A supplier to machine builders needs an AC servo motor for feed axes and indexing drives. Its customers bolt the motor into their own machines, hang a pulley of up to 5 kg on its coupling hub and reverse it all day. Coolant splashes about, and no cooling air can be counted on. A spare must run without resetting the amplifier, so every motor needs the same electrical zero.

The amplifier is the customer's: 200 V class, 5.7 A continuous and 17 A peak. It excites a resolver with 7 V at 10 kHz, and has a 24 V enable input that an overheated winding must open. Its cables end in MIL-DTL-5015 plugs, shell 20 with four sockets and shell 18 with ten.

The maker builds electric motors. Assembly is by hand, and tooling must pay for itself within two years.

| Target | Value |
|---|---|
| Volume | 5,000 a year |
| Output | 1 kW at 3,000 rpm; 3.19 N m rated, 9.54 N m peak |
| Torque ripple at rated load | 3 % at most |
| Radial pull at the hub's face | 490 N, pulley included |
| Brief push along the shaft | 80 N, without opening any end play |
| Bearing life | 20,000 h at that pull and rated speed |
| Machine's face | flange 120 mm square, register 110 mm, four M8 on a 135 mm circle |
| Output | shaft 19 mm with 6 mm key; hub with three M6 on 45 mm, its face 61 mm ahead of the machine's face |
| Room | 235 mm behind the face; within the flange's square, but up to 135 mm from the axis on one side |
| Mass with hub | 9 kg at most |
| Surroundings | IP65 with plugs fitted, 0 to 40 °C |
| Cost to make | 260 euros |

The designer's answer:

**What the machine asks of the motor**

Rated torque is 1,000 W / 314 rad/s = 3.18 N m. The peak is three times that, in both directions. The 490 N pull acts 61 mm ahead of the mounting face, so it bends the shaft and loads the front bearing most. Heat must leave through a closed skin.

**Getting torque out of a 120 mm square**

1. *The M8 heads set the stator's size.* They sit behind the flange, 67.5 mm from the axis. Open channels along the frame's corners give them room and leave a tube of 111 mm. With a 4 mm wall the core is 103 mm across.

2. *Six poles, 18 slots.* The yoke carries half a pole's flux. With six poles that is 1.5 teeth of 5.2 mm, or 7.8 mm; the yoke has 7.6. Four poles would need 2.25 teeth, or 11.7 mm, and take 4 mm of slot depth from the copper.

3. *Core 60 mm long, bore 62 mm.* I estimate 3.45 N m in the air gap at 5.7 A, and 10.1 N m at 17 A. Rated shear in the gap is 3.45 / (2π × 0.031² × 0.06) = 9.5 kPa. Iron, seal and bearings take about 0.2 N m. Back voltage with warm magnets is 3.45/5.7/√3 × 314 = 110 V between lines, or 118 V cold. Resistance adds 17 V at 17 A; 200 V then leaves room for 5 mH a phase, to be measured.

4. *Nine coils, 30 turns of two 0.8 mm wires.* Three in series make a phase of about 0.57 Ω hot, which loses 3 × 5.7² × 0.57 = 56 W. PET film lines the slots; a thermostat on the end turns opens at 120 °C, below the film's 130 °C.

5. *Two rows of magnets, half a slot apart.* Cogging repeats every 20°, so a 10° offset cancels its main part. Leaning the slots would do the same but make them harder to line and wind. Both rows use one sintered sleeve, the rear one turned end for end on the same key, so one press tool serves. The crowned magnets thin toward their edges. An aramid band covers them and leaves a running gap of 0.5 mm.

**A closed skin that sheds heat**

6. *No fan.* The motor ends 209.5 mm behind the face. A fan with cowl needs about 50 mm more, and only 25.5 is left.

7. *Extruded frame, aluminium 6063-T6.* A die-cast frame would need draft: 1° over 136 mm thickens the wall by 2.4 mm at one end. The extrusion is straight and its die is cheap. Its 32 grooves, 3 to 3.6 mm wide and 4.4 to 14 mm deep, about double the skin. At rated load 56 W from the copper and 0.2 × 314 = 63 W of drag must leave. At 60 K over the air and 10 W/m²K the frame's 0.125 m² sheds 75 W; a path for the other 44 W must be worked out before release.

8. *The core is shrunk in by 0.18 mm.* The frame outgrows it by 0.0012 mm a kelvin. At 120 °C, with the bore at the top of H7, 0.025 mm is left. That gives about 1.3 MPa, which at a friction of 0.15 holds some 190 N m.

9. *Die-cast brackets, cover and connector block, A380.* The front bracket is 24 mm deep over all. Cut from a 120 mm square billet of 0.93 kg, more than half would become chips. The cost aim decides for dies, with machining only on seats, faces and holes.

**Carrying the pulley**

10. *Fixed 6204 in front, floating 6203 behind.* Their middles are 131.9 mm apart and the load hangs 75.2 mm ahead. The front bearing carries 490 × (1 + 75.2/131.9) = 770 N, or 780 N with its share of the rotor. At a rating of 12.7 kN that gives (12.7/0.78)³ × 10⁶ / 180,000 = 24,000 h. The rear one carries 280 N and lasts longer.

11. *Clamp plate behind the front bearing.* The outer ring stands 0.15 mm proud of its seat, 0.03 more than its width may fall short, so the plate nips it if the seat is cut less than 0.03 too deep. Its four M4 are driven from outside, since no driver reaches between bracket and rotor. A wave washer behind the rear bearing preloads both by an estimated 100 to 140 N.

12. *Shaft of C45.* The weakest section under bending is the 19.4 mm relief at the front bearing's rear edge: 35 N m gives 49 MPa. Tripled for notches that is 147, against some 250 for C45 in rotating bending. The rotor bows by about 0.01 mm, against a gap of 0.5.

13. *Hub warmed on, with a key.* Its bore is 0.02 mm under the shaft, to grip against reversing. P7 on h6 can leave only 0.001 mm, so the bore must become R7, which leaves 0.007. An end washer and M6 screw keep it against a hardened collar, which also carries the shaft seal.

**One electrical zero for every motor**

14. *Resolver behind the rear bearing.* Between the bearings it would stretch their span by 26 mm and could not be turned once the motor is closed. Keys in line and a dowel in the core bring the zero within a few degrees. Direct current through two phases then locks the rotor while the resolver's stator is turned to zero and clamped.

15. *Leads.* Phase leads of 1.5 mm² pass a grommet into the connector block and end on soldered cups. Loops of slack let the receptacle be drawn out. The earth lead ends on a bare pad of the frame. Resolver and thermostat leads have keyed plugs, so the cover comes off without soldering. A wall cast in the cover keeps leads off the turning nut.

**Making**

- Frame: sawn from the extrusion, bored, tapped, painted.
- Brackets, cover, block: die-cast, machined, painted.
- Laminations: M400-50A, progressive die, 120 to a stack, three weld seams.
- Liners and wedges: PET, die-cut and bent hot.
- Shaft, 100Cr6 collar, brass balance rings, hub, end washer: turned; the collar also hardened, shaft and collar ground.
- Rotor sleeves: pressed, sintered, bored.
- Clamp plate: S355, blanked, tapped, plated.
- Cover and block gaskets: NBR, die-cut. Rating plate: blanked aluminium.
- Bought: wire, magnets, band, bearings, seals, O-rings, resolver, thermostat, connectors, receptacles, keys, dowels, wave washer, lock nut, cleats, grommets, earth lug, receptacle gaskets, thermostat cap, screws with their washers.

**Assembly**

1. Line and wind the core, add the thermostat, varnish.
2. Press the dowel into the frame, warm it to 180 °C and drop the core in from the rear. Draw out the phase leads.
3. Build, band and balance the rotor. Add clamp plate, bearings, collar and front bracket, then magnetise.
4. Pass the thermostat's socket through the rear bracket, screw the bracket on, guide the rotor in from the front, screw down the front bracket and press in the seal.
5. Fit and zero the resolver, pass the signal leads through the cover's opening, plug them in, close the cover.
6. Fit signal receptacle, earth lug, block and power receptacle, then plate, key, hub and end screw.

For service, the signal receptacle is drawn out, the cover lifted off and the leads unplugged; that opens the resolver and leaves the power side shut.

**Check against the brief**

| Target | Verdict |
|---|---|
| 5,000 a year | to be tested in the first run |
| 1 kW, 3.19 and 9.54 N m | to be tested; estimates 3.25 and 9.9 N m, only 2 % spare at rated load; if it falls short, the core must grow |
| Ripple 3 % | to be tested; estimate 2 % |
| 490 N, 5 kg pulley | met: 147 MPa in the shaft with notches, against 250; the pulley's 49 N is part of the pull |
| 80 N push | to be tested; preload estimate 100 N or more |
| 20,000 h | met by calculation: 24,000 h with the pull at the hub's face; a belt more than about 13 mm ahead of it would miss; grease life is still to be worked out |
| Machine's face, shaft, hub | met: 120, 110 and 135 mm; 19 with 6 mm key; M6 on 45, face at 61 |
| 235 mm behind | met: 209.5 |
| Flange's square; 135 mm on one side | met by the motor: 118.7 over the power receptacle; the cable's plug needs more than the 16 mm left, so the buyer must say if it counts |
| 9 kg | met by estimate: 7.8 |
| Amplifier, plugs, enable contact | met: resolver for 7 V at 10 kHz, 4 and 10 pins, contact opens at 120 °C; voltage at peak open |
| Same zero | to be tested on each motor |
| IP65; 0 to 40 °C | to be tested; narrow grooves cool less than their area suggests, and the buyer must say what heat the machine's face takes |
| 260 euros, two-year payback | not costed, which must be done before dies are ordered; extrusion, die castings and the shared sleeve serve it |

Trade-offs I accept: the rear bracket's corners stand in line with the M8 screws, so these take a spanner from the side. The hub needs a puller to come off. There is no brake, so a hanging load needs its own.

design.py (build123d, millimetres) builds the pieces and their assembly, and ends with product, the parts list, where each made piece names the folder of its shop programs. Its other words: bodies: what moves as one, the first standing still; joins: how the copies of a body hold; joints: a tree, each at 0 in the pose drawn; flexible: thin and springy; cables: drawn only; order: each copy with the way it comes from, and how far; show: about six seconds of the product at work; stands: false if it is held, hung or bolted down; mounted: what a wall, door or bench holds; in_place: wound, tied or threaded where it sits; yearly: how many are made in a year; spec: the ratings, loads, sizes and flows of such a product; drives: what moves each axis; tools: tool points with their payload; tolerances: datums, sizes and fits that matter, by piece. Part 1 of 2:

FILE: design.py
"""AC servo motor, 1 kW at 3000 rpm, flange 120, with resolver and coupling hub."""
from math import cos, dist, hypot, radians, sin, sqrt, tan

from build123d import *

# Round pieces are built along z, which points to the rear. A station (_AT) counts from the mounting face.

# Castings
STOCK = 0.6  # on faces that are machined
DRAFT, POCKET_DRAFT, PIN_DRAFT, ROOT_R = 1.2, 3, 2, 0.8
SPIGOT_L, SPIGOT_PLAY, LEAD_IN = 6, 0.04, 0.5
SPOT_FACE = 0.3  # depth of a seat that is cut flat and left bare
CORD, SEAL_GROOVE_W, SEAL_GROOVE_DEPTH, SEAL_GROOVE_AT = 1.5, 2, 1.15, 2.5  # O-ring grooves
GASKET_T, GASKET_GAP = 1, 0.8  # as cut and as squeezed
GASKET_W, GASKET_PLAY, GASKET_LAND, REBATE_W = 3.1, 0.2, 1.3, 4.76  # a gasket lies in a rebate, inside a land that seats on metal

FLANGE, FLANGE_T, FLANGE_CORNER_D = 120, 15, 158
AXIS_HEIGHT = FLANGE / 2
MOUNT_PCD, MOUNT_D = 135, 9
PILOT_D, PILOT_H = 110, 3
NOTCH_FROM, NOTCH_TO, NOTCH_DEPTH, NOTCH_DRAFT, NOTCH_EDGE_R = 25, 39.5, 7.5, 9, 1.5
FRONT_WEB_AT, FRONT_HUB_D, FRONT_POCKET_D, FRONT_RIBS, FRONT_RIB_T = 10.5, 56, 103, 8, 3.5
CORNER_POCKET_WALL, CORNER_POCKET_DEPTH, MOUNT_BOSS_D = 2.5, 9, 15
SEAL_D, SEAL_W, SEAL_BACK_D = 40, 7, 36
FRONT_BEARING = (20, 47, 14, 28.6)  # 6204: bore, outside, width, inner ring
FRONT_HUB_END, CLAMP_NIP = FLANGE_T + SPIGOT_L, 0.15  # the bearing stands proud by more than its width may fall short
CLAMP_AT = FRONT_HUB_END + CLAMP_NIP
FRONT_BEARING_AT = CLAMP_AT - FRONT_BEARING[2]
CLAMP_PCD, CLAMP_BOSS_D, CLAMP_D, CLAMP_BORE, CLAMP_T = 72, 9, 86, 41, 3.42
CLAMP_SEAT_D, CLAMP_SEAT_AT = 9, FRONT_WEB_AT + SPOT_FACE  # for the clamp screws' seals, in four of the pockets

# Frame
FRAME, FRAME_L, CHANNEL, CHANNEL_R, TUBE_D = 119, 136, 36, 1, 111
GROOVE_W, GROOVE_PITCH, LAST_GROOVE_W = 3, 5.1, 3.6
GROOVE_GROUPS = ((-32.3, 6), (7.7, 4))  # first groove and count, across a face
BOLT = (30.5, 53)  # bracket screw, in the wide land of each face
BOLT_L, BOLT_THREAD_L, BOLT_HOLE_L = 20, 14.5, 17
EXTRUDED_BORE, FRONT_REGISTER_D, REAR_REGISTER_D, REGISTER_L = 99, 101, 104, 7
LEAD_HOLE_D, LEAD_HOLE_AT = 14, 123.5
STATOR_PIN, STATOR_PIN_AT = (5, 10), 97.5  # a dowel, flush under the connector block
STATOR_PIN_BORE = STATOR_PIN[0] - 0.02  # P7: only its fit keeps the dowel out of the block, also when the frame is hot
EARTH_SCREW, EARTH_PAD_W, EARTH_PAD_L = (-9.5, 6), 9.525, 8  # along and across from the middle of the block
PLATE, PLATE_AT = (56, 40, 0.46), 52  # rating plate

# Rear bracket
REAR_AT = FLANGE_T + FRAME_L
REAR_T, REAR_CORNER_D, SEAT_D, SEAT_TOP, SEAT_BLEND_R = 6, 142, 112, 8.5, 1.5
BOLT_SEAT_D, BOLT_SEAT = 9.6, REAR_T - SPOT_FACE
REAR_WEB_AT, REAR_HUB_D, REAR_HUB_L, REAR_RIM_BORE, REAR_RIBS, REAR_RIB_T = 5, 49, 12, 96.5, 4, 3
REAR_BEARING, REAR_BEARING_AT = (17, 40, 12, 24.4), 140  # 6203
WAVE_GAP, WAVE_D, WAVE_BORE, WAVE_T, WAVES = 2, 39, 30, 0.5, 3  # its preload takes up the end play of both bearings
REAR_SEAT_FLOOR = REAR_BEARING_AT + REAR_BEARING[2] + WAVE_GAP - REAR_AT
REAR_HOLE_D = 26
COVER_SPIGOT_D, COVER_SPIGOT_BORE, COVER_SPIGOT_H, COVER_LUG_D = 80, 74, 3, 10
COVER_PIN, COVER_PIN_R, COVER_PIN_ANGLE, COVER_PIN_DEPTH = (3, 8), 51, 30, 5  # a dowel, so that the cover seats one way only
SENSOR_HOLE_R, SENSOR_HOLE_ANGLE, SENSOR_HOLE_D = 33.4, 30, 6  # the thermostat's socket passes it

# Resolver, size 21
RESOLVER_AT, RESOLVER_L, RESOLVER_D, RESOLVER_FLANGE_D, RESOLVER_FLANGE_T = 163, 26, 48, 52.4, 3
RESOLVER_BORE, RESOLVER_ROTOR_D, RESOLVER_SHAFT_D = 31, 30.4, 12.7
RESOLVER_BOSS_D, RESOLVER_PCD, RESOLVER_LUG_D, RESOLVER_SCREW_ANGLE = 59, 59, 8, 0
CLEAT_D, CLEAT_T, CLEAT_HEEL, CLEAT_HEEL_W = 9, 2.4, 0.5, 1.9  # a cleat bridges from its heel on the boss to the flange
CLEAT_NIP = 0.04  # its toe is drawn into the flange that it presses
RESOLVER_BOSS_TOP = RESOLVER_AT + RESOLVER_FLANGE_T - CLEAT_HEEL - REAR_AT
RESOLVER_END = RESOLVER_AT + RESOLVER_L

# Cover
COVER_AT = REAR_AT + SEAT_TOP
COVER_H, FOOT_T, CUP_D, COVER_DRAFT, COVER_EDGE_R = 50, 5, 86, 1, 1.5
COVER_WALL, COVER_INNER_DRAFT, COVER_BORE_L = 3.5, 1.4, 3.5
COVER_REBATE_D, COVER_REBATE_REACH = 87.5, 57.5
RIB_T, RIB_PITCH, RIB_END, RIB_ROOT_R = 3.4, 15, 44, 2.2
RIB_ANGLES = [side + RIB_PITCH * k for side in (-90, 0, 90) for k in range(-2, 3)]
BOSS_W, BOSS_FACE, BOSS_BLEND_R = 47, 61.5, 4
BOSS_WALL = 7.2
COVER_PCD = 99
COVER_PIN_HOLE = (3.3, 3.5)  # diameter and depth, under a rib
GUARD_BORE, GUARD_WALL, GUARD_GAP = 25.6, 2.5, 0.6  # a wall round the turning nut; no lead passes between it and the resolver

# Connector block and receptacles (MIL-DTL-5015, MS3102): thread, flange, screw spacing, rear barrel
BLOCK, BLOCK_H, BLOCK_AT, BLOCK_DRAFT = 47, 36.5, 113, 1
BLOCK_WALL, BLOCK_TOP, BLOCK_MOUTH, BLOCK_LUG_W, BLOCK_LUG_T, BLOCK_SCREW_Y = 4.2, 7.2, 31, 8.5, 5.5, 10.5
BLOCK_SEAT_D = 9  # the lugs are faced bare, so that their screws earth the block
POWER, SIGNAL = (31.75, 38.1, 29.4, 30), (28.58, 34.9, 27, 27)
POWER_L, SIGNAL_L, SHELL_PITCH, SHELL_NOSE = 19, 18.5, 25.4 / 18, 2
POWER_KEY_ANGLE = -90  # insert 20-4: seen on the pins, A, B, C and D run clockwise from the shell's key
SHELL_FLANGE_T, BARREL_L, CUP_L, BARREL_PLAY = 3, 8, 5, 0.6
SHELL_GASKET_T, SHELL_GASKET_GAP = 0.8, 0.65

# Stator: 18 slots, 6 poles
STATOR_D, STATOR_BORE = 103, 62
SHRINK_FIT = 0.18  # the frame grows 0.0012 a kelvin more than the core: with its bore at the top of H7 it still grips at 140 C
CORE_AT, SHEETS, SHEET_T = 52, 120, 0.5
CORE_L = SHEETS * SHEET_T
SLOTS, TOOTH_W, SLOT_MOUTH, SLOT_TOP, SLOT_BOTTOM = 18, 5.2, 2.5, 32, 44
SLOT_LEAN = 180 / SLOTS
SLOT_R = SLOT_BOTTOM - (SLOT_BOTTOM + TOOTH_W / 2) / (1 + sin(radians(SLOT_LEAN)))
SEAMS, SEAM_D, FIRST_SEAM = 3, 3, 40  # weld notches lie behind teeth, where the yoke is deepest
STATOR_KEYWAY_W, STATOR_KEYWAY_R = STATOR_PIN[0] + 0.05, FRAME / 2 - STATOR_PIN[1] - 0.3
LINER_T, CUFF = 0.25, 3
WEDGE_T, WEDGE_CENTRE, WEDGE_END = 0.35, 34.9, 37  # a round cap inside the liner: from its legs' ends the path to the iron is 5 long
WEDGE_SEAT_R = WEDGE_CENTRE * sin(radians(SLOT_LEAN)) - TOOTH_W / 2
STACK_PLAY = 0.12  # round each liner, for the stagger of the sheets; the varnish fills it
LINED = STACK_PLAY + LINER_T
COILS, COIL_SPAN, FIRST_SLOT = 9, 60, -10
END_TURN_L, END_TURN_RISE, END_TURN_W, END_TURN_IN, END_TURN_OUT = 22, 9, 5.2, 36, 44.5
NECKS = ((-10, 8), (COIL_SPAN - 11, COIL_SPAN + 11))  # the angles over which each coil side spreads into its end turn

# Rotor
SLEEVE_D, MAGNET_T, POLES, BAND_T = 54.5, 3, 6, 0.25
MAGNET_ARC, MAGNET_CROWN_R, SKEW = 55, 23, 10  # the skew cancels the cogging of 20 degrees, arc and crown that of 10
SLEEVE_L, MAGNET_D = CORE_L / 2, SLEEVE_D + 2 * MAGNET_T
POLE_RIB_W, POLE_RIB_H, SLEEVE_HOLE_D, SLEEVE_HOLE_PCD = 2.2, 1, 5, 42
SLEEVE_KEYWAY_ANGLE = 180 / POLES - SKEW / 2  # the rear sleeve is turned end for end on the same key, which gives the skew
RING_D, RING_T, RING_EDGE = 56, 5, 0.3
PRESS = 0.04

# Shaft: end 19 h6 x 50 with key DIN 6885 A 6 x 6 x 40
COLLAR_AT = -PILOT_H - 2  # the collar is the output's shoulder, and stands proud of seal and pilot
SHAFT_END, SHAFT_D, SHOULDER_D, SLEEVE_SEAT_D, REAR_SHOULDER_D, NECK_D = COLLAR_AT - 50, 19, 28, 24, 22, 16
NUT_D, NUT_PITCH, SHAFT_REAR, RELIEF_W, RELIEF_DEPTH = 12, 1, 204, 1.1, 0.3
KEY, KEY_L, KEY_AT, KEYWAY_DEPTH, KEY_ANGLE = 6, 40, (SHAFT_END + COLLAR_AT) / 2, 3.5, 125
RESOLVER_KEY, RESOLVER_KEY_L, RESOLVER_KEY_AT, RESOLVER_KEYWAY_DEPTH = 3, 10, 175, 1.8
END_THREAD_L, END_HOLE_L, END_CENTRE_D, REAR_CENTRE_D = 15, 19, 8, 4
COLLAR_D, COLLAR_L, COLLAR_LEAD_L = 25, FRONT_BEARING_AT - COLLAR_AT, 1.4
JOURNAL_FIT = 0.01
COLLAR_BORE = FRONT_BEARING[0] - 2 * JOURNAL_FIT
SLEEVE_BORE = SLEEVE_SEAT_D + PRESS / 4  # H6: the fit carries the reversing torque, and the key clocks the poles
SLEEVE_KEYWAY_W, SLEEVE_KEYWAY = KEY + 0.03, SLEEVE_SEAT_D / 2 - KEYWAY_DEPTH + KEY + 0.3
RING_BORE = SLEEVE_SEAT_D - PRESS / 2  # tighter than the sleeves, since brass grows more than the shaft

# Coupling hub
HUB_FRONT, HUB_FLANGE_D, HUB_FLANGE_T, HUB_D = -61, 55, 7, 37
HUB_PCD, HUB_BOLTS, HUB_BOLT_ANGLE = 45, 3, 60
HUB_L, HUB_BORE, HUB_KEYWAY = COLLAR_AT - HUB_FRONT, SHAFT_D - 2 * JOURNAL_FIT, 12.3  # bore P7 and keyway P9: no play
END_WASHER_D, END_WASHER_T, END_SINK_D = 25, 5, 13.44  # countersunk for ISO 10642 M6
HUB_RECESS_D, HUB_RECESS_L = END_WASHER_D + 1, SHAFT_END - HUB_FRONT - 0.5  # the washer bears on the hub, clear of the shaft's end

# Wiring
GROMMET, SENSOR_GROMMET = (LEAD_HOLE_D, 11, 8.5), (SENSOR_HOLE_D, 4, 5)  # hole, bore, length
LUG_L, LUG_T = 12, 0.8
THERMOSTAT, THERMOSTAT_R, THERMOSTAT_ANGLE = (7, 14, 3.5), 40, 130
THERMOSTAT_SLEEVE_T, THERMOSTAT_SLEEVE_LAP = 0.4, 6
SOCKET, SOCKET_Y = (12, 8.4, 6.4), -21
THERMOSTAT_SOCKET, THERMOSTAT_SOCKET_Y = (8, 4.6, 3.4), 20
PHASE_WIRE, LINK_WIRE, SIGNAL_WIRE, THERMOSTAT_WIRE = 2.2, 1.8, 1, 1.5
SIGNAL_LOOP_R, SIGNAL_LOOP_X, SIGNAL_PITCH = 16, -27, 1.3  # a loop of slack in the cover's boss, to reach the plugs
SIGNAL_CUPS = (6, 0, 1, 7, 8, 2, 4, 9)  # which pin each lead takes
POWER_LOOPS = [  # slack to draw the receptacle out and reach the block's screws: along, across, height in the block
    [(-9.5, 8, 8), (-17, -8.5, 8), (-3.5, -12.5, 20), (9.5, -3, 17.5)],
    [(-14.5, -1, 9.5), (-15.5, -16.5, 18.5), (-2, -10, 27.5), (3, 2.5, 16)],
    [(-11.5, -9, 7.5), (-17, 4, 2), (-8.5, 13.5, 10.5), (6, 5, 13.5)],
    [(-0.5, -1.5, 9), (-13, 8.5, 13.5), (-17, -0.5, 27), (-11, -15.5, 19.5)]]

# Fasteners: clearance holes, pitches, spring washers (bore, outside, thickness)
CLEAR = {3: 3.4, 4: 4.5, 5: 5.5, 6: 6.6}
PITCH = {3: 0.5, 4: 0.7, 5: 0.8, 6: 1}
SPRING_WASHER = {3: (3.1, 6.2, 0.8), 4: (4.1, 7.6, 0.9), 5: (5.1, 9.2, 1.2)}
BONDED_SEAL = (4.1, 7, 1)
# Blind tapped holes: thread length, drilled length
COVER_TAP, RESOLVER_TAP, RECEPTACLE_TAP = (7.3, 8.4), (5.5, 6.5), (4.4, 5.2)
PIN_REAM_STOCK, PIN_DRILL_PAST = 0.2, 0.8  # a dowel's hole is drilled smaller and deeper than it is reamed


def polar(r, angle):
    return r * cos(radians(angle)), r * sin(radians(angle))


def circle_of(d, count, first=45):
    return [polar(d / 2, first + 360 * k / count) for k in range(count)]


def square_of(spacing):
    return circle_of(spacing * sqrt(2), 4)


def slope(height, angle):
    return height * tan(radians(angle))


BOLTS = [(BOLT[0], BOLT[1]), (-BOLT[1], BOLT[0]), (-BOLT[0], -BOLT[1]), (BOLT[1], -BOLT[0])]
MOUNT_HOLES = circle_of(MOUNT_PCD, 4)
CLAMP_SCREWS = circle_of(CLAMP_PCD, 4)
COVER_SCREWS = circle_of(COVER_PCD, 4)
RESOLVER_SCREWS = circle_of(RESOLVER_PCD, 3, RESOLVER_SCREW_ANGLE)
HUB_SCREWS = circle_of(HUB_PCD, HUB_BOLTS, HUB_BOLT_ANGLE)
BLOCK_SCREWS = circle_of(2 * BLOCK_SCREW_Y, 2, 90)
SLEEVE_HOLES = circle_of(SLEEVE_HOLE_PCD, POLES, 0)
COVER_DOWEL = polar(COVER_PIN_R, COVER_PIN_ANGLE)
SENSOR_HOLE = polar(SENSOR_HOLE_R, SENSOR_HOLE_ANGLE)
SEAM_NOTCHES = circle_of(STATOR_D, SEAMS, FIRST_SEAM)


def section(points):
    """Half a section through the z axis, from (radius, z) points."""
    with BuildSketch(Plane.XZ) as half:
        Polygon(*points, align=None)
    return half.sketch


def ring_section(bore, d, z0, z1, edge=0.0):
    """Half a section of a ring, its four edges broken by edge."""
    with BuildSketch(Plane.XZ) as half:
        with Locations((bore / 2, z0)):
            Rectangle((d - bore) / 2, z1 - z0, align=Align.MIN)
        if edge:
            chamfer(half.vertices(), edge)
    return half.sketch


def ring(bore, d, length, edge=0.0):
    with BuildPart() as part:
        revolve(ring_section(bore, d, 0, length, edge), Axis.Z)
    return part.part


def discs(points, d, z):
    with BuildSketch(Plane.XY.offset(z)) as sketch:
        with Locations(*points):
            Circle(d / 2)
    return sketch.sketch


def drafted(sketch, height, angle):
    """The sketch extruded along z by height, its walls leaning in by angle."""
    solids = []
    for face in sketch.faces():
        with BuildPart() as prism:
            extrude(face, abs(height), dir=(0, 0, height))
            walls = prism.faces().filter_by(lambda f: abs(f.normal_at().Z) < 0.5)
            draft(walls, Plane(origin=face.center(), z_dir=(0, 0, height)), angle)
        solids += prism.solids()
    return solids


def drilled_hole(d, length, drill_d, drill_l):
    """From z = 0 down: d to its length, then the drill and its point."""
    r = drill_d / 2
    step = [(d / 2, -length), (r, -length)] if drill_d < d else []
    with BuildPart() as hole:
        revolve(section([(0, 0), (d / 2, 0), *step, (r, -drill_l), (0, -drill_l - slope(r, 31))]), Axis.Z)
    return hole.part


def blind_hole(d, thread_l, hole_l):
    """A blind tapped hole."""
    return drilled_hole(d, thread_l, d - PITCH[d], hole_l)


def edges_at(part, z, inner=0, outer=FLANGE):
    """The edges that lie at height z between two radii."""
    level = part.edges().filter_by(lambda e: all(abs((e @ u).Z - z) < 0.001 for u in (0, 0.5, 1)))
    return level.filter_by(lambda e: inner < hypot((e @ 0.5).X, (e @ 0.5).Y) < outer)


def square_plate(corner_d, corner_r, z):
    with BuildSketch(Plane.XY.offset(z)) as plate:
        Rectangle(FLANGE, FLANGE)
        Circle(corner_d / 2, mode=Mode.INTERSECT)
        fillet(plate.vertices().filter_by(lambda v: min(abs(v.X), abs(v.Y)) > 1), corner_r)
    return plate.sketch


def sector_pocket(inner_d, outer_d, first, last, rib_t, corner_r, z):
    """The room between two radial ribs."""
    with BuildSketch(Plane.XY.offset(z)) as pocket:
        Circle(outer_d / 2)
        Circle(inner_d / 2, mode=Mode.SUBTRACT)
        Polygon((0, 0), *[polar(2 * outer_d, first + (last - first) * k / 2) for k in range(3)], align=None, mode=Mode.INTERSECT)
        for angle in (first, last):
            Rectangle(outer_d, rib_t, rotation=angle, align=(Align.MIN, Align.CENTER), mode=Mode.SUBTRACT)
        fillet(pocket.vertices().filter_by(lambda v: min(abs(Vector(v).cross(Vector(polar(1, a))).Z) for a in (first, last)) < rib_t / 2 + 0.01), corner_r)
    return pocket.sketch


def keyhole(d, width, reach, blend_r, z, corner_r=0.0):
    """A circle with a boss toward -x."""
    with BuildSketch(Plane.XY.offset(z)) as outline:
        with Locations(Rot(Z=180)):
            Circle(d / 2)
        Rectangle(reach, width, align=(Align.MAX, Align.CENTER))
        if blend_r:
            fillet(outline.vertices().filter_by(lambda v: -reach + 0.1 < v.X < 0), blend_r)
        if corner_r:
            fillet(outline.vertices().group_by(Axis.X)[0], corner_r)
    return outline.sketch


def spigot_profile(register_d, z, way):
    """A turned spigot from its root on the face z to its tip: O-ring groove and lead-in."""
    r, floor = (register_d - SPIGOT_PLAY) / 2, register_d / 2 - SEAL_GROOVE_DEPTH
    far = SEAL_GROOVE_AT + SEAL_GROOVE_W
    steps = [(r, 0), (r, SEAL_GROOVE_AT), (floor, SEAL_GROOVE_AT), (floor, far), (r, far), (r, SPIGOT_L - LEAD_IN), (r - LEAD_IN, SPIGOT_L)]
    return [(radius, z + way * height) for radius, height in steps]


# ---------------------------------------------------------------- housing

def frame_profile(bore):
    """The extruded section. Its pattern turns round the axis; the connector side keeps a plain strip."""
    grooves = [first + GROOVE_PITCH * k for first, count in GROOVE_GROUPS for k in range(count)]
    with BuildSketch() as profile:
        Rectangle(FRAME, 2 * CHANNEL)
        Rectangle(2 * CHANNEL, FRAME)
        Circle(TUBE_D / 2)
        fillet(profile.vertices().filter_by(lambda v: max(abs(v.X), abs(v.Y)) > FRAME / 2 - 0.1), 0.5)
        fillet(profile.vertices().filter_by(lambda v: abs(Vector(v).length - TUBE_D / 2) < 0.01), CHANNEL_R)
        for turn in (0, 90, 180, 270):
            for x in grooves:
                if turn == 90 and abs(x) < BLOCK / 2 + GROOVE_W / 2:
                    continue
                width = LAST_GROOVE_W if x == grooves[-1] else GROOVE_W
                x += (width - GROOVE_W) / 2
                root = sqrt(((TUBE_D + width) / 2) ** 2 - x ** 2)
                with Locations(Rot(Z=turn) * Pos(x, root + FRAME / 4)):
                    SlotCenterToCenter(FRAME / 2, width, rotation=90, mode=Mode.SUBTRACT)
        Circle(bore / 2, mode=Mode.SUBTRACT)
    return profile.sketch


FRAME_BORE = [  # (radius, z) from the front face to the rear face
    (FRONT_REGISTER_D / 2 + LEAD_IN, 0), (FRONT_REGISTER_D / 2, 3 * LEAD_IN), (FRONT_REGISTER_D / 2, CORE_AT - FLANGE_T),
    (STATOR_D / 2, CORE_AT - FLANGE_T), (STATOR_D / 2, FRAME_L - REGISTER_L - 3 * LEAD_IN), (REAR_REGISTER_D / 2, FRAME_L - REGISTER_L),
    (REAR_REGISTER_D / 2, FRAME_L - 3 * LEAD_IN), (REAR_REGISTER_D / 2 + LEAD_IN, FRAME_L)]


def make_frame():
    with BuildPart() as frame:
        extrude(frame_profile(EXTRUDED_BORE), FRAME_L)
        revolve(section([(0, 0), *FRAME_BORE, (0, FRAME_L)]), Axis.Z, mode=Mode.SUBTRACT)
        with Locations(*[Pos(x, y, FRAME_L) for x, y in BOLTS], *[Pos(x, y, 0) * Rot(X=180) for x, y in BOLTS]):
            add(blind_hole(5, BOLT_THREAD_L, BOLT_HOLE_L), mode=Mode.SUBTRACT)
        # Under the connector block: its screws, the earth screw on a bare pad, the lead hole and the stator's dowel
        side = Plane((-FRAME / 2, 0, BLOCK_AT - FLANGE_T), x_dir=(0, 0, 1), z_dir=(-1, 0, 0))
        along, across = EARTH_SCREW
        with BuildSketch(side):
            with Locations((along, across - EARTH_PAD_L / 2)):
                SlotCenterToCenter(EARTH_PAD_L, EARTH_PAD_W, rotation=90)
        extrude(amount=-SPOT_FACE, mode=Mode.SUBTRACT)
        for points, d in (([*BLOCK_SCREWS, EARTH_SCREW], 4), ([(LEAD_HOLE_AT - BLOCK_AT, 0)], LEAD_HOLE_D), ([(STATOR_PIN_AT - BLOCK_AT, 0)], STATOR_PIN_BORE)):
            with Locations(side), Locations(*points):
                Hole(d / 2, FRAME / 4)
    return frame.part


def front_bracket_casting():
    parting, nose, top = FLANGE_T + STOCK, -PILOT_H - STOCK, FRONT_HUB_END + STOCK
    with BuildPart() as casting:
        add(drafted(square_plate(FLANGE_CORNER_D, 2, parting), -FLANGE_T - 2 * STOCK, DRAFT))
        # Notches for the heads of the bracket screws
        with BuildSketch(Plane.XY.offset(NOTCH_DEPTH)) as notches:
            with PolarLocations(0, 4):
                with Locations((NOTCH_FROM, CHANNEL)):
                    Rectangle(NOTCH_TO - NOTCH_FROM, FLANGE / 2, align=Align.MIN)
        add(drafted(notches.sketch, nose - NOTCH_DEPTH, -NOTCH_DRAFT), mode=Mode.SUBTRACT)
        fillet(casting.edges().filter_by(lambda e: abs(e.center().Z - (NOTCH_DEPTH - STOCK) / 2) < 0.1 and e.center().length > FLANGE / 2), NOTCH_EDGE_R)
        pilot = PILOT_D / 2 + STOCK
        revolve(section([(0, nose), (pilot, nose), (pilot + slope(FLANGE_T - nose, PIN_DRAFT), FLANGE_T), (0, FLANGE_T)]), Axis.Z)
        # Pockets between the ribs, inside the pilot
        for k in range(FRONT_RIBS):
            pitch = 360 / FRONT_RIBS
            grown = 2 * slope(FRONT_WEB_AT - nose, POCKET_DRAFT)
            mouth = sector_pocket(FRONT_HUB_D - grown, FRONT_POCKET_D + grown, pitch * (k - 0.5), pitch * (k + 0.5), FRONT_RIB_T - grown / 2, 3, nose)
            add(drafted(mouth, FRONT_WEB_AT - nose, POCKET_DRAFT), mode=Mode.SUBTRACT)
        fillet(edges_at(casting, FRONT_WEB_AT), ROOT_R)
        # Pockets in the mounting face, beside each hole and each notch
        with BuildSketch(Plane.XY.offset(-STOCK), mode=Mode.PRIVATE) as corner:
            reach, margin = FLANGE / 2 - CORNER_POCKET_WALL, slope(NOTCH_DEPTH, NOTCH_DRAFT) + CORNER_POCKET_WALL
            with Locations((NOTCH_TO + margin, 0)):
                Rectangle(reach - NOTCH_TO - margin, MOUNT_HOLES[0][1], align=Align.MIN)
            Rectangle(NOTCH_FROM - margin, reach, align=Align.MIN)
            Circle(pilot + ROOT_R, mode=Mode.SUBTRACT)
            with Locations(MOUNT_HOLES[0]):
                Circle(MOUNT_BOSS_D / 2, mode=Mode.SUBTRACT)
            offset(amount=-2 * ROOT_R)
            offset(amount=2 * ROOT_R)
        with BuildPart(mode=Mode.PRIVATE) as pocket:
            add(drafted(corner.sketch, CORNER_POCKET_DEPTH + STOCK, POCKET_DRAFT))
            fillet(edges_at(pocket, CORNER_POCKET_DEPTH), ROOT_R)
        with PolarLocations(0, 4):
            add(pocket.part, mode=Mode.SUBTRACT)
        # Spigot, bearing hub, and a boss behind every second pocket for the clamp plate
        spigot, lean = FRONT_REGISTER_D / 2 + STOCK, slope(SPIGOT_L, POCKET_DRAFT)
        revolve(section([(spigot - 5 - lean, parting), (spigot + lean, parting), (spigot, top), (spigot - 5, top)]), Axis.Z)
        for points, d in (([(0, 0)], FRONT_HUB_D), (CLAMP_SCREWS, CLAMP_BOSS_D)):
            add(drafted(discs(points, d + 2 * lean, parting), top - parting, POCKET_DRAFT))
        fillet(edges_at(casting, parting, outer=pilot), ROOT_R)
        # Cored seats and holes
        seal, back, seat = SEAL_D / 2 - STOCK, SEAL_BACK_D / 2 - STOCK, FRONT_BEARING[1] / 2 - STOCK / 2
        floor, shoulder = SEAL_W - PILOT_H - STOCK, FRONT_BEARING_AT + STOCK
        revolve(section([(0, nose), (seal + 0.2, nose), (seal - 0.1, floor), (back, floor), (back + 0.2, shoulder),
                         (seat - slope(top - shoulder, PIN_DRAFT), shoulder), (seat, top), (0, top)]), Axis.Z, mode=Mode.SUBTRACT)
        add(drafted(discs(MOUNT_HOLES, MOUNT_D - STOCK / 2, parting), nose - parting, PIN_DRAFT), mode=Mode.SUBTRACT)
        add(drafted(discs(BOLTS, CLEAR[5] - STOCK, parting), NOTCH_DEPTH - parting, PIN_DRAFT), mode=Mode.SUBTRACT)
        add(drafted(discs(CLAMP_SCREWS, CLEAR[4] - STOCK, top), FRONT_WEB_AT - top, PIN_DRAFT), mode=Mode.SUBTRACT)
    return casting.part


def make_front_bracket():
    far, seal, seat = FLANGE, SEAL_D / 2, FRONT_BEARING[1] / 2
    pilot, floor = PILOT_D / 2, SEAL_W - PILOT_H
    with BuildPart() as bracket:
        add(front_bracket_casting())
        revolve(section([
            (far, 0), (pilot, 0), (pilot, LEAD_IN - PILOT_H), (pilot - LEAD_IN, -PILOT_H), (seal + LEAD_IN, -PILOT_H), (seal, LEAD_IN - PILOT_H),
            (seal, floor), (SEAL_BACK_D / 2, floor), (SEAL_BACK_D / 2, FRONT_BEARING_AT), (seat, FRONT_BEARING_AT), (seat, FRONT_HUB_END - LEAD_IN),
            (seat + LEAD_IN, FRONT_HUB_END), *spigot_profile(FRONT_REGISTER_D, FLANGE_T, 1)[::-1], (far, FLANGE_T)]), Axis.Z, mode=Mode.INTERSECT)
        for points, d in ((MOUNT_HOLES, MOUNT_D), (BOLTS, CLEAR[5]), (CLAMP_SCREWS, CLEAR[4])):
            extrude(discs(points, d, 0), FRONT_HUB_END, mode=Mode.SUBTRACT)
        extrude(discs(CLAMP_SCREWS, CLAMP_SEAT_D, 0), CLAMP_SEAT_AT, mode=Mode.SUBTRACT)
        with Locations(*[(x, y, FLANGE_T) for x, y in MOUNT_HOLES]):
            Cone(MOUNT_D / 2, MOUNT_D / 2 + LEAD_IN, LEAD_IN, align=(Align.CENTER, Align.CENTER, Align.MAX), mode=Mode.SUBTRACT)
    return bracket.part


def rear_bracket_casting():
    parting, tip, nose = -STOCK, -SPIGOT_L - STOCK, -REAR_HUB_L - STOCK
    seat_top, boss_top = SEAT_TOP + STOCK, RESOLVER_BOSS_TOP + STOCK
    spigot_top = SEAT_TOP + COVER_SPIGOT_H + STOCK
    with BuildPart() as casting:
        add(drafted(square_plate(REAR_CORNER_D, 6, parting), REAR_T + STOCK, PIN_DRAFT))
        fillet(casting.edges().group_by(Axis.Z)[-1], 0.6)
        # The cover's seat, blended into the plate, and its tongue under the boss
        with BuildSketch(Plane.XY.offset(REAR_T), mode=Mode.PRIVATE) as round_seat:
            with Locations(Rot(Z=180)):
                Circle((SEAT_D + 0.3) / 2)
        add(drafted(round_seat.sketch, seat_top - REAR_T, POCKET_DRAFT))
        fillet(edges_at(casting, REAR_T, outer=SEAT_D / 2 + 1), SEAT_BLEND_R)
        with BuildSketch(Plane.XY.offset(REAR_T), mode=Mode.PRIVATE) as tongue:
            Rectangle(FLANGE / 2 - 0.4, BOSS_W, align=(Align.MAX, Align.CENTER))
        add(drafted(tongue.sketch, seat_top - REAR_T, POCKET_DRAFT))
        # Spigots for the frame and the cover
        spigot = REAR_REGISTER_D / 2 + STOCK
        revolve(section([(0, tip), (spigot, tip), (spigot + slope(SPIGOT_L, POCKET_DRAFT), parting), (0, parting)]), Axis.Z)
        outer, inner = COVER_SPIGOT_D / 2 + STOCK, COVER_SPIGOT_BORE / 2
        revolve(section([(inner - 0.2, seat_top), (outer + 0.2, seat_top), (outer, spigot_top), (inner, spigot_top)]), Axis.Z)
        # The room for the end turns, with lugs for the cover screws
        with BuildSketch(Plane.XY.offset(tip)) as room:
            with Locations(Rot(Z=45)):
                Circle(REAR_RIM_BORE / 2)
            with Locations(*COVER_SCREWS):
                Circle(COVER_LUG_D / 2, mode=Mode.SUBTRACT)
            fillet(room.vertices().filter_by(lambda v: abs(Vector(v).length - REAR_RIM_BORE / 2) < 0.01), 2)
        add(drafted(room.sketch, REAR_WEB_AT - tip, POCKET_DRAFT), mode=Mode.SUBTRACT)
        # Bearing hub and its ribs
        add(drafted(discs([(0, 0)], REAR_HUB_D + 2 * slope(REAR_WEB_AT - nose, PIN_DRAFT), REAR_WEB_AT), nose - REAR_WEB_AT, PIN_DRAFT))
        fillet(edges_at(casting, REAR_WEB_AT, outer=spigot), 2 * ROOT_R)
        fillet(edges_at(casting, parting, spigot, spigot + 1), ROOT_R)
        with BuildSketch(Plane.XY.offset(REAR_WEB_AT)) as ribs:
            with PolarLocations((REAR_HUB_D + REAR_RIM_BORE) / 4, REAR_RIBS):
                Rectangle((REAR_RIM_BORE - REAR_HUB_D) / 2 + 2, REAR_RIB_T)
        add(drafted(ribs.sketch, -SPIGOT_L, POCKET_DRAFT))
        # Resolver boss with three lugs
        with BuildSketch(Plane.XY.offset(seat_top)) as boss:
            Circle(RESOLVER_BOSS_D / 2 + 0.3)
            with Locations(*RESOLVER_SCREWS):
                Circle(RESOLVER_LUG_D / 2 + 0.3)
            fillet(boss.vertices().filter_by(lambda v: abs(Vector(v).length - RESOLVER_BOSS_D / 2 - 0.3) < 0.01), 1.5)
        add(drafted(boss.sketch, boss_top - seat_top, POCKET_DRAFT))
        fillet(edges_at(casting, seat_top, outer=outer + 1), ROOT_R)
        # Cored seats and holes
        seat, floor, hole = REAR_BEARING[1] / 2 - STOCK / 2, REAR_SEAT_FLOOR - STOCK, REAR_HOLE_D / 2
        ledge, pocket = RESOLVER_AT - REAR_AT + STOCK, RESOLVER_FLANGE_D / 2 - STOCK
        revolve(section([(0, nose), (seat, nose), (seat - slope(floor - nose, PIN_DRAFT), floor), (hole, floor), (hole + 0.3, SEAT_TOP - 1),
                         (RESOLVER_D / 2 - 1.3, SEAT_TOP - 1), (RESOLVER_D / 2 - 1, ledge), (pocket - 0.2, ledge), (pocket, boss_top), (0, boss_top)]),
                Axis.Z, mode=Mode.SUBTRACT)
        add(drafted(discs(BOLTS, CLEAR[5] - STOCK, parting), REAR_T - parting, POCKET_DRAFT), mode=Mode.SUBTRACT)
        add(drafted(discs(COVER_SCREWS, 4 - PITCH[4] - STOCK / 3, seat_top), -COVER_TAP[0], PIN_DRAFT), mode=Mode.SUBTRACT)
    return casting.part


def make_rear_bracket():
    far, seat, pocket = FLANGE, REAR_BEARING[1] / 2 + JOURNAL_FIT, RESOLVER_FLANGE_D / 2 + SPIGOT_PLAY / 2
    spigot, spigot_top = (COVER_SPIGOT_D - 2 * SPIGOT_PLAY) / 2, SEAT_TOP + COVER_SPIGOT_H
    ledge, hub, boss = RESOLVER_AT - REAR_AT, REAR_HUB_D / 2 + 2, COVER_SPIGOT_BORE / 2 - 2
    with BuildPart() as bracket:
        add(rear_bracket_casting())
        revolve(section([
            (far, 0), *spigot_profile(REAR_REGISTER_D, 0, -1), (hub, -SPIGOT_L), (hub, -REAR_HUB_L), (seat + LEAD_IN, -REAR_HUB_L),
            (seat, LEAD_IN - REAR_HUB_L), (seat, REAR_SEAT_FLOOR), (1, REAR_SEAT_FLOOR), (1, ledge), (pocket, ledge),
            (pocket, RESOLVER_BOSS_TOP - 0.3), (pocket + 0.3, RESOLVER_BOSS_TOP), (boss, RESOLVER_BOSS_TOP), (boss, spigot_top),
            (spigot - LEAD_IN, spigot_top), (spigot, spigot_top - LEAD_IN), (spigot, SEAT_TOP), (far, SEAT_TOP)]), Axis.Z, mode=Mode.INTERSECT)
        extrude(discs(BOLTS, CLEAR[5], 0), REAR_T, mode=Mode.SUBTRACT)
        extrude(discs(BOLTS, BOLT_SEAT_D, BOLT_SEAT), SEAT_TOP, mode=Mode.SUBTRACT)
        extrude(discs([SENSOR_HOLE], SENSOR_HOLE_D, 0), spigot_top, mode=Mode.SUBTRACT)
        with Locations(*[(x, y, SEAT_TOP) for x, y in COVER_SCREWS]):
            add(blind_hole(4, *COVER_TAP), mode=Mode.SUBTRACT)
        with Locations(*[(x, y, RESOLVER_BOSS_TOP) for x, y in RESOLVER_SCREWS]):
            add(blind_hole(3, *RESOLVER_TAP), mode=Mode.SUBTRACT)
        with Locations((*COVER_DOWEL, SEAT_TOP)):
            add(drilled_hole(COVER_PIN[0], COVER_PIN_DEPTH, COVER_PIN[0] - PIN_REAM_STOCK, COVER_PIN_DEPTH + PIN_DRILL_PAST), mode=Mode.SUBTRACT)
    return bracket.part


def cover_ribs():
    """The foot and the ribs: a cone with pockets sunk along the draw."""
    grown = slope(COVER_H - FOOT_T, COVER_DRAFT)
    with BuildPart() as pockets:
        for first, last in zip(RIB_ANGLES, [*RIB_ANGLES[1:], RIB_ANGLES[0] + 360]):
            mouth = sector_pocket(CUP_D - 0.1 - 2 * grown, SEAT_D + 20, first, last, RIB_T - 2 * grown, RIB_ROOT_R + 1.2 * grown, COVER_H)
            add(drafted(mouth, FOOT_T - COVER_H, COVER_DRAFT))
        fillet(pockets.edges().group_by(Axis.Z)[0], RIB_ROOT_R - 0.3)
    with BuildPart() as ribs:
        cup = CUP_D / 2 - slope(RIB_END - FOOT_T, COVER_DRAFT)
        revolve(section([(0, -STOCK), (SEAT_D / 2, -STOCK), (SEAT_D / 2 - 0.2, FOOT_T - 1), (cup - 0.4, RIB_END + 1), (0, RIB_END + 1)]), Axis.Z)
        add(pockets.part, mode=Mode.SUBTRACT)
    return ribs.part


def cover_room():
    """The inside, less the guard that hangs from the ceiling round the resolver's nut."""
    tip, ceiling = RESOLVER_END + GUARD_GAP - COVER_AT, COVER_H - COVER_WALL
    bore, lean = GUARD_BORE / 2, slope(ceiling - tip, POCKET_DRAFT)
    with BuildPart() as room:
        add(drafted(keyhole(CUP_D - 2 * COVER_WALL, BOSS_W - 2 * COVER_WALL, BOSS_FACE - BOSS_WALL, BOSS_BLEND_R + COVER_WALL, -STOCK, 4), COVER_H - COVER_WALL + STOCK, COVER_INNER_DRAFT))
        fillet(room.edges().group_by(Axis.Z)[-1], 2)
        revolve(section([(bore, tip), (bore + GUARD_WALL, tip), (bore + GUARD_WALL + lean, ceiling), (bore - lean, ceiling)]), Axis.Z, mode=Mode.SUBTRACT)
        fillet(edges_at(room, ceiling, outer=GUARD_BORE), ROOT_R)
    return room.part


def cover_side_core():
    """The pin on a slide that cores the receptacle's opening."""
    pin, = drafted(discs([(0, 0)], SIGNAL[3] + BARREL_PLAY - STOCK, 0), BOSS_WALL + 4, PIN_DRAFT)
    return Pos(-BOSS_FACE - 2, 0, COVER_H / 2) * Rot(Y=90) * pin


def cover_rebate(inset=0.0):
    return keyhole(COVER_REBATE_D - 2 * inset, BOSS_W - 2 * (GASKET_LAND + inset), COVER_REBATE_REACH - inset, 4.5 + inset, 0, 6.5 - inset)


def cover_casting():
    height = COVER_H + STOCK
    with BuildPart() as casting:
        outline = keyhole(CUP_D + 2 * slope(FOOT_T + STOCK, COVER_DRAFT), BOSS_W, BOSS_FACE + 0.3 + slope(height, COVER_DRAFT), BOSS_BLEND_R, -STOCK)
        add(drafted(outline, height, COVER_DRAFT))
        fillet(casting.edges().group_by(Axis.Z)[-1].filter_by(lambda e: e.center().X > -BOSS_FACE), COVER_EDGE_R)
        add(cover_ribs())
        add(cover_room(), mode=Mode.SUBTRACT)
        add(cover_side_core(), mode=Mode.SUBTRACT)
    return casting.part


def make_cover():
    with BuildPart() as cover:
        add(cover_casting())
        split(bisect_by=Plane.XY, keep=Keep.TOP)
        extrude(discs([(0, 0)], COVER_SPIGOT_D, 0), COVER_BORE_L, mode=Mode.SUBTRACT)
        extrude(cover_rebate(), GASKET_GAP, mode=Mode.SUBTRACT)
        extrude(discs(COVER_SCREWS, CLEAR[4], 0), FOOT_T + 1, mode=Mode.SUBTRACT)
        with Locations(Pos(*COVER_DOWEL) * Rot(X=180)):
            add(drilled_hole(*COVER_PIN_HOLE, *COVER_PIN_HOLE), mode=Mode.SUBTRACT)
        split(bisect_by=Plane.YZ.offset(-BOSS_FACE), keep=Keep.TOP)
        with Locations(Pos(-BOSS_FACE, 0, COVER_H / 2) * Rot(Y=-90)):
            Hole((SIGNAL[3] + BARREL_PLAY) / 2, BOSS_WALL + 3)
            with Locations(*square_of(SIGNAL[2])):
                add(blind_hole(3, *RECEPTACLE_TAP), mode=Mode.SUBTRACT)
    return cover.part


def block_rebate(inset=0.0):
    side = BLOCK - 2 * (GASKET_LAND + inset)
    with BuildSketch() as outline:
        RectangleRounded(side, side, 5.6 - inset)
    return outline.sketch


def block_opening(z):
    """The room inside the connector block, less a lug on each side."""
    inside = BLOCK - 2 * BLOCK_WALL
    with BuildSketch(Plane.XY.offset(z)) as opening:
        Rectangle(inside, inside)
        with Locations((0, inside / 2), (0, -inside / 2)):
            SlotCenterToCenter(inside - 2 * BLOCK_SCREW_Y, BLOCK_LUG_W, rotation=90, mode=Mode.SUBTRACT)
        fillet(opening.vertices().filter_by(lambda v: abs(v.Y) > inside / 2 - 0.1), 2.8)
    return opening.sketch


def block_mouth():
    """The opening for the receptacle; it runs down to the lugs."""
    return drafted(discs([(0, 0)], BLOCK_MOUTH, BLOCK_H + STOCK), BLOCK_LUG_T + SPOT_FACE - BLOCK_H - STOCK, COVER_INNER_DRAFT)


def block_casting():
    ceiling = BLOCK_H - BLOCK_TOP
    with BuildSketch(Plane.XY.offset(-STOCK)) as outline:
        RectangleRounded(BLOCK, BLOCK, 1.5)
    with BuildPart() as casting:
        add(drafted(outline.sketch, BLOCK_H + 2 * STOCK, BLOCK_DRAFT))
        add(drafted(block_opening(-STOCK), ceiling + STOCK, COVER_INNER_DRAFT), mode=Mode.SUBTRACT)
        fillet(casting.edges().filter_by_position(Axis.Z, ceiling - 0.01, ceiling + 0.01), 1.2)
        add(block_mouth(), mode=Mode.SUBTRACT)
    return casting.part


def make_connector_block():
    with BuildPart() as block:
        add(block_casting())
        split(bisect_by=Plane.XY, keep=Keep.TOP)
        split(bisect_by=Plane.XY.offset(BLOCK_H), keep=Keep.BOTTOM)
        extrude(discs(BLOCK_SCREWS, CLEAR[4], 0), BLOCK_LUG_T, mode=Mode.SUBTRACT)
        extrude(discs(BLOCK_SCREWS, BLOCK_SEAT_D, BLOCK_LUG_T), BLOCK_H, mode=Mode.SUBTRACT)
        extrude(block_rebate() - block_rebate(REBATE_W), GASKET_GAP, mode=Mode.SUBTRACT)
        with Locations(*[(x, y, BLOCK_H) for x, y in square_of(POWER[2])]):
            add(blind_hole(3, *RECEPTACLE_TAP), mode=Mode.SUBTRACT)
    return block.part


# ---------------------------------------------------------------- gaskets and plates

def gasket(rebate):
    outer, inner = rebate(GASKET_PLAY), rebate(GASKET_PLAY + GASKET_W)
    with BuildPart() as band:
        extrude(outer, GASKET_T)
        extrude(inner, GASKET_T, mode=Mode.SUBTRACT)
    return band.part


def make_cover_gasket():
    return gasket(cover_rebate)


def make_block_gasket():
    return gasket(block_rebate)


def make_rating_plate():
    with BuildPart() as plate:
        with BuildSketch():
            RectangleRounded(PLATE[0], PLATE[1], 2)
        extrude(amount=PLATE[2])
    return plate.part


def make_clamp_plate():
    with BuildPart() as plate:
        with BuildSketch():
            Circle(CLAMP_D / 2)
            Circle(CLAMP_BORE / 2, mode=Mode.SUBTRACT)
            with Locations(*CLAMP_SCREWS):
                Circle(4 / 2, mode=Mode.SUBTRACT)
        extrude(amount=CLAMP_T)
    return plate.part


# ---------------------------------------------------------------- stator

def slot_half_width(u, inset=0.0):
    """Half a slot's width at u from the axis; the teeth have parallel flanks."""
    return slope(u, SLOT_LEAN) - (TOOTH_W / 2 + inset) / cos(radians(SLOT_LEAN))


def slot_section(inset, top, z=0.0):
    """The slot on +x from top to its round bottom, inset from flanks and bottom."""
    near, centre = slot_half_width(top, inset), SLOT_BOTTOM - SLOT_R
    with BuildSketch(Plane.XY.offset(z)) as slot:
        with BuildLine():
            bottom = CenterArc((centre, 0), SLOT_R - inset, -90 - SLOT_LEAN, 180 + 2 * SLOT_LEAN)
            Polyline(bottom @ 1, (top, near), (top, -near), bottom @ 0)
        make_face()
    return slot.sketch


def capped_section(inset):
    """The same, with the wedge's round back for a top."""
    with BuildSketch() as slot:
        with BuildLine():
            bottom = CenterArc((SLOT_BOTTOM - SLOT_R, 0), SLOT_R - inset, -90 - SLOT_LEAN, 180 + 2 * SLOT_LEAN)
            top = CenterArc((WEDGE_CENTRE, 0), WEDGE_SEAT_R - inset, 90 + SLOT_LEAN, 180 - 2 * SLOT_LEAN)
            Line(bottom @ 1, top @ 0)
            Line(top @ 1, bottom @ 0)
        make_face()
    return slot.sketch


def make_lamination():
    with BuildPart() as lamination:
        with BuildSketch():
            Circle((STATOR_D + SHRINK_FIT) / 2)
            Circle(STATOR_BORE / 2, mode=Mode.SUBTRACT)
            with PolarLocations(0, SLOTS, FIRST_SLOT):
                add(slot_section(0, SLOT_TOP), mode=Mode.SUBTRACT)
            with PolarLocations(STATOR_BORE / 2, SLOTS, FIRST_SLOT):
                Rectangle(4, SLOT_MOUTH, mode=Mode.SUBTRACT)
            with Locations(*SEAM_NOTCHES):
                Circle(SEAM_D / 2, mode=Mode.SUBTRACT)
            with Locations((-STATOR_KEYWAY_R, 0)):
                Rectangle(STATOR_PIN[1], STATOR_KEYWAY_W, align=(Align.MAX, Align.CENTER), mode=Mode.SUBTRACT)
        extrude(amount=SHEET_T)
    return lamination.part


def make_slot_liner():
    with BuildPart() as liner:
        extrude(slot_section(STACK_PLAY, SLOT_TOP), CORE_L + 2 * CUFF)
        extrude(slot_section(LINED, SLOT_TOP - 1), CORE_L + 2 * CUFF, mode=Mode.SUBTRACT)
    return liner.part


def make_slot_wedge():
    """A cap: its back lies behind the tooth tips and closes the mouth, its legs lap the liner."""
    with BuildPart() as wedge:
        extrude(capped_section(LINED), CORE_L + 2 * CUFF)
        extrude(capped_section(LINED + WEDGE_T), CORE_L + 2 * CUFF, mode=Mode.SUBTRACT)
        split(bisect_by=Plane.YZ.offset(WEDGE_END), keep=Keep.BOTTOM)
    return wedge.part


def end_turn_point(angle, side):
    """A coil's end turn winds inward from its first slot to its second, so that the nine lie like shingles."""
    return polar(END_TURN_OUT + (END_TURN_IN - END_TURN_OUT) * angle / COIL_SPAN + side * END_TURN_W / 2, angle)


def end_turn_plan(first, last, z):
    """The end turn seen along the axis, between two angles."""
    angles = (NECKS[0][0] - 1, COIL_SPAN / 2, NECKS[1][1] + 1)
    with BuildSketch(Plane.XY.offset(z)) as plan:
        with BuildLine():
            outer = ThreePointArc(*[end_turn_point(a, 1) for a in angles])
            inner = ThreePointArc(*[end_turn_point(a, -1) for a in angles])
            Line(outer @ 0, inner @ 0)
            Line(outer @ 1, inner @ 1)
        make_face()
        Polygon((0, 0), polar(STATOR_D, first), polar(STATOR_D, last), align=None, mode=Mode.INTERSECT)
    return plan.sketch


def make_coil():
    """z = 0 is the middle of the core. The wires take 45 mm2 over their enamel; slot, necks and end turns give them 66 or more."""
    # 30 turns of two wires of 0.8, with their lacing and phase paper, are one bundle
    cuff, rise, top = CORE_L / 2 + CUFF, CORE_L / 2 + END_TURN_RISE, CORE_L / 2 + END_TURN_L
    with BuildPart() as head:
        extrude(end_turn_plan(NECKS[0][0], NECKS[1][1], rise), top - rise)
        fillet(head.edges().group_by(Axis.Z)[-1].filter_by(GeomType.LINE), 8)
        fillet(head.edges().filter_by(lambda e: e.center().Z > rise + 0.1 and e.geom_type != GeomType.LINE and e.length > END_TURN_W + 1), 1.2)
    bar = slot_section(LINED, SLOT_TOP + WEDGE_T, cuff)
    with BuildPart() as side:
        extrude(capped_section(LINED + WEDGE_T), cuff)
        extrude(slot_section(LINED, WEDGE_END), cuff)
    with BuildPart() as coil:
        add(head.part)
        for angle, neck in zip((0, COIL_SPAN), NECKS):
            add(side.part.rotate(Axis.Z, angle))
            loft([bar.rotate(Axis.Z, angle), end_turn_plan(*neck, rise)], ruled=True)
        mirror(about=Plane.XY)
    return coil.part

# ---------------------------------------------------------------- rotor

RING_AT = CORE_AT - RING_T
SHAFT_STEPS = [  # diameter, from, to
    (SHAFT_D, SHAFT_END, COLLAR_AT + LEAD_IN),
    (FRONT_BEARING[0] + JOURNAL_FIT, COLLAR_AT + LEAD_IN, CLAMP_AT),
    (SHOULDER_D, CLAMP_AT, RING_AT),
    (SLEEVE_SEAT_D + PRESS, RING_AT, CORE_AT + CORE_L + RING_T + 1),
    (REAR_SHOULDER_D, CORE_AT + CORE_L + RING_T + 1, REAR_BEARING_AT),
    (REAR_BEARING[0] + JOURNAL_FIT, REAR_BEARING_AT, REAR_BEARING_AT + REAR_BEARING[2] + 1),
    (NECK_D, REAR_BEARING_AT + REAR_BEARING[2] + 1, RESOLVER_AT),
    (RESOLVER_SHAFT_D - 2 * JOURNAL_FIT, RESOLVER_AT, RESOLVER_END - 2 * NUT_PITCH - LEAD_IN),
    (NUT_D, RESOLVER_END - 2 * NUT_PITCH - LEAD_IN, SHAFT_REAR)]
SHOULDER = 2  # the largest step
SHAFT_RELIEFS = [  # floor diameter, from, width: beside each ground shoulder, and behind the thread
    *[(d - 2 * RELIEF_DEPTH, end - RELIEF_W, RELIEF_W) for d, _, end in SHAFT_STEPS[:SHOULDER]],
    *[(d - 2 * RELIEF_DEPTH, start, RELIEF_W) for d, start, _ in SHAFT_STEPS[SHOULDER + 1::2]],
    (NUT_D - 1.6 * NUT_PITCH, SHAFT_STEPS[-1][1], 2 * NUT_PITCH)]
KEYWAYS = [  # width, length, middle, and the floor's distance from the axis
    (KEY, KEY_L, KEY_AT, SHAFT_D / 2 - KEYWAY_DEPTH),
    (RESOLVER_KEY, RESOLVER_KEY_L, RESOLVER_KEY_AT, RESOLVER_SHAFT_D / 2 - RESOLVER_KEYWAY_DEPTH),
    (KEY, KEY_L, CORE_AT + SLEEVE_L, SLEEVE_SEAT_D / 2 - KEYWAY_DEPTH)]


def shaft_outline(steps):
    """(radius, z) from end to end; each step has a lead-in on the side from which its parts come."""
    points = []
    for k, (d, start, end) in enumerate(steps):
        r, edge = d / 2, 0.8
        if 0 < k < len(steps) - 1:
            step = r - steps[k - 1 if k <= SHOULDER else k + 1][0] / 2
            edge = step if step < edge else 0.3
        points += [(r - edge, start), (r, start + edge)] if k <= SHOULDER else [(r, start)]
        points += [(r, end - edge), (r - edge, end)] if k >= SHOULDER else [(r, end)]
    return [p for p, before in zip(points, [(0, 0), *points]) if dist(p, before) > 0.001]


def make_shaft():
    with BuildPart() as shaft:
        revolve(section([(0, SHAFT_END), *shaft_outline(SHAFT_STEPS), (0, SHAFT_REAR)]), Axis.Z)
        for d, start, width in SHAFT_RELIEFS:
            revolve(ring_section(d, SHOULDER_D, start, start + width), Axis.Z, mode=Mode.SUBTRACT)
        for width, length, middle, floor in KEYWAYS:
            with BuildSketch(Plane.YZ.offset(floor)):
                with Locations((0, middle)):
                    SlotOverall(length, width, rotation=90)
            extrude(amount=width, mode=Mode.SUBTRACT)
        # M6 in the output end, and a centre at each end
        with Locations(Pos(0, 0, SHAFT_END) * Rot(X=180)):
            add(blind_hole(6, END_THREAD_L, END_HOLE_L), mode=Mode.SUBTRACT)
        for end, way, d in ((SHAFT_END, 1, END_CENTRE_D), (SHAFT_REAR, -1, REAR_CENTRE_D)):
            revolve(section([(0, end), (d / 2, end), (0, end + way * slope(d / 2, 60))]), Axis.Z, mode=Mode.SUBTRACT)
    return shaft.part


def sleeve_outline():
    with BuildSketch() as outline:
        Circle(SLEEVE_D / 2)
        with PolarLocations(SLEEVE_D / 2, POLES, 180 / POLES):
            RectangleRounded(2 * POLE_RIB_H, POLE_RIB_W, 0.5)
    return outline.sketch


def sleeve_keyway():
    with BuildSketch() as keyway:
        Rectangle(SLEEVE_KEYWAY, SLEEVE_KEYWAY_W, align=(Align.MIN, Align.CENTER))
        fillet(keyway.vertices().group_by(Axis.X)[-1], 0.6)
    return keyway.sketch.rotate(Axis.Z, SLEEVE_KEYWAY_ANGLE)


def make_rotor_sleeve():
    bore, mouth = SLEEVE_BORE / 2, SLEEVE_BORE / 2 + LEAD_IN
    with BuildPart() as sleeve:
        extrude(sleeve_outline(), SLEEVE_L)
        extrude(discs(SLEEVE_HOLES, SLEEVE_HOLE_D, 0), SLEEVE_L, mode=Mode.SUBTRACT)
        revolve(section([(0, 0), (mouth, 0), (bore, LEAD_IN), (bore, SLEEVE_L - LEAD_IN), (mouth, SLEEVE_L), (0, SLEEVE_L)]), Axis.Z, mode=Mode.SUBTRACT)
        extrude(sleeve_keyway(), SLEEVE_L, mode=Mode.SUBTRACT)
    return sleeve.part


def magnet_section():
    """A pole on +x. Its crown is rounder than the rotor, so that it thins toward both edges."""
    with BuildSketch() as pole:
        Polygon((0, 0), polar(MAGNET_D, -MAGNET_ARC / 2), polar(MAGNET_D, MAGNET_ARC / 2), align=None)
        with Locations(Pos(MAGNET_D / 2 - MAGNET_CROWN_R, 0) * Rot(Z=180)):
            Circle(MAGNET_CROWN_R, mode=Mode.INTERSECT)
        with Locations(Rot(Z=180)):
            Circle(SLEEVE_D / 2 + 0.03, mode=Mode.SUBTRACT)
    return pole.sketch


def make_magnet():
    pole = Pos(0, 0, 0.1) * magnet_section()
    with BuildPart() as magnet:
        extrude(pole, SLEEVE_L - 0.2, dir=(0, 0, 1))
    return magnet.part


def make_rotor_band():
    """Thread over the crowns of both rows; the resin fills it out to a cylinder."""
    with BuildSketch() as poles:
        Circle(SLEEVE_D / 2 + POLE_RIB_H + 0.2)
        with PolarLocations(MAGNET_D / 2 - MAGNET_CROWN_R, POLES), Locations(Rot(Z=180)):
            Circle(MAGNET_CROWN_R)
    with BuildPart() as band:
        Cylinder(MAGNET_D / 2 + BAND_T, CORE_L, align=(Align.CENTER, Align.CENTER, Align.MIN))
        for z, way in ((0, -1), (SLEEVE_L, 1)):
            extrude(Pos(0, 0, z) * poles.sketch.rotate(Axis.Z, way * SLEEVE_KEYWAY_ANGLE), SLEEVE_L, mode=Mode.SUBTRACT)
    return band.part


def make_balance_ring():
    return ring(RING_BORE, RING_D, RING_T, RING_EDGE)


def make_collar():
    """Alike at both ends, with a lead-in of 20 degrees for the seal's lips."""
    bore, r, edge = COLLAR_BORE / 2, COLLAR_D / 2, LEAD_IN
    end = [(bore, edge), (bore + edge, 0), (r - edge, 0), (r, COLLAR_LEAD_L)]
    with BuildPart() as collar:
        revolve(section([*end, *[(radius, COLLAR_L - z) for radius, z in end[::-1]]]), Axis.Z)
    return collar.part


def make_hub():
    flange, boss, bore, recess, edge = HUB_FLANGE_D / 2, HUB_D / 2, HUB_BORE / 2, HUB_RECESS_D / 2, LEAD_IN
    with BuildPart() as hub:
        revolve(section([(recess + edge, 0), (flange - edge, 0), (flange, edge), (flange, HUB_FLANGE_T - edge), (flange - edge, HUB_FLANGE_T),
                         (boss, HUB_FLANGE_T), (boss, HUB_L - edge), (boss - edge, HUB_L), (bore + edge, HUB_L), (bore, HUB_L - edge),
                         (bore, HUB_RECESS_L), (recess, HUB_RECESS_L), (recess, edge)]), Axis.Z)
        Box(HUB_KEYWAY, KEY, HUB_L, align=(Align.MIN, Align.CENTER, Align.MIN), mode=Mode.SUBTRACT)
        extrude(discs(HUB_SCREWS, 6, 0), HUB_FLANGE_T, mode=Mode.SUBTRACT)
    return hub.part


def make_end_washer():
    with BuildPart() as washer:
        Cylinder(END_WASHER_D / 2, END_WASHER_T, align=(Align.CENTER, Align.CENTER, Align.MIN))
        chamfer(washer.edges().filter_by(GeomType.CIRCLE), RING_EDGE)
        with Locations((0, 0, END_WASHER_T)):
            CounterSinkHole(CLEAR[6] / 2, END_SINK_D / 2, counter_sink_angle=90)
    return washer.part


# ---------------------------------------------------------------- bought parts

POWER_PINS = square_of(9)
SIGNAL_PINS = [*circle_of(15, 8, 22.5), (0, 2.5), (0, -2.5)]


def receptacle(shell, length, pins, pin_d):
    """A box-mounting receptacle: flange on z = 0, coupling thread, keyed shell, pins and solder cups."""
    thread, flange, spacing, barrel = shell
    r, tip = thread / 2, SHELL_FLANGE_T + length
    crests = [tip - SHELL_NOSE - SHELL_PITCH * k for k in range(10)]
    ridges = [p for z in crests for p in ((r, z + 0.1), (r, z - 0.1), (r - 0.75, z - SHELL_PITCH / 2))]
    with BuildPart() as part:
        with BuildSketch():
            RectangleRounded(flange, flange, 4)
            with Locations(*square_of(spacing)):
                Circle(3.2 / 2, mode=Mode.SUBTRACT)
        extrude(amount=SHELL_FLANGE_T)
        revolve(section([(0, -BARREL_L), (barrel / 2, -BARREL_L), (barrel / 2, 0), (r - 0.75, SHELL_FLANGE_T), *ridges[::-1],
                         (r - 0.75, tip), (r - 2.4, tip), (r - 2.4, tip - 14), (0, tip - 14)]), Axis.Z)
        with Locations((r - 2.6, 0, tip - 8)):
            Box(2, 1.6, 14)
        extrude(discs(pins, pin_d, tip - 14), 10)
        extrude(discs(pins, pin_d + 1.2, -BARREL_L), -CUP_L)
    return part.part


def make_power_receptacle():
    return receptacle(POWER, POWER_L, POWER_PINS, 2.4)


def make_signal_receptacle():
    return receptacle(SIGNAL, SIGNAL_L, SIGNAL_PINS, 1.6)


def socket_screw(d, length):
    """ISO 4762."""
    head, key = {3: (5.5, 2.5), 4: (7, 3), 5: (8.5, 4)}[d]
    with BuildPart() as screw:
        revolve(section([(0, -length), (0.38 * d, -length), (d / 2, 0.12 * d - length), (d / 2, 0), (head / 2, 0),
                         (head / 2, 0.9 * d), (head / 2 - 0.08 * d, d), (0, d)]), Axis.Z)
        with BuildSketch(Plane.XY.offset(d)):
            RegularPolygon(key / 2, 6, major_radius=False)
        extrude(amount=-0.55 * d, mode=Mode.SUBTRACT)
    return screw.part
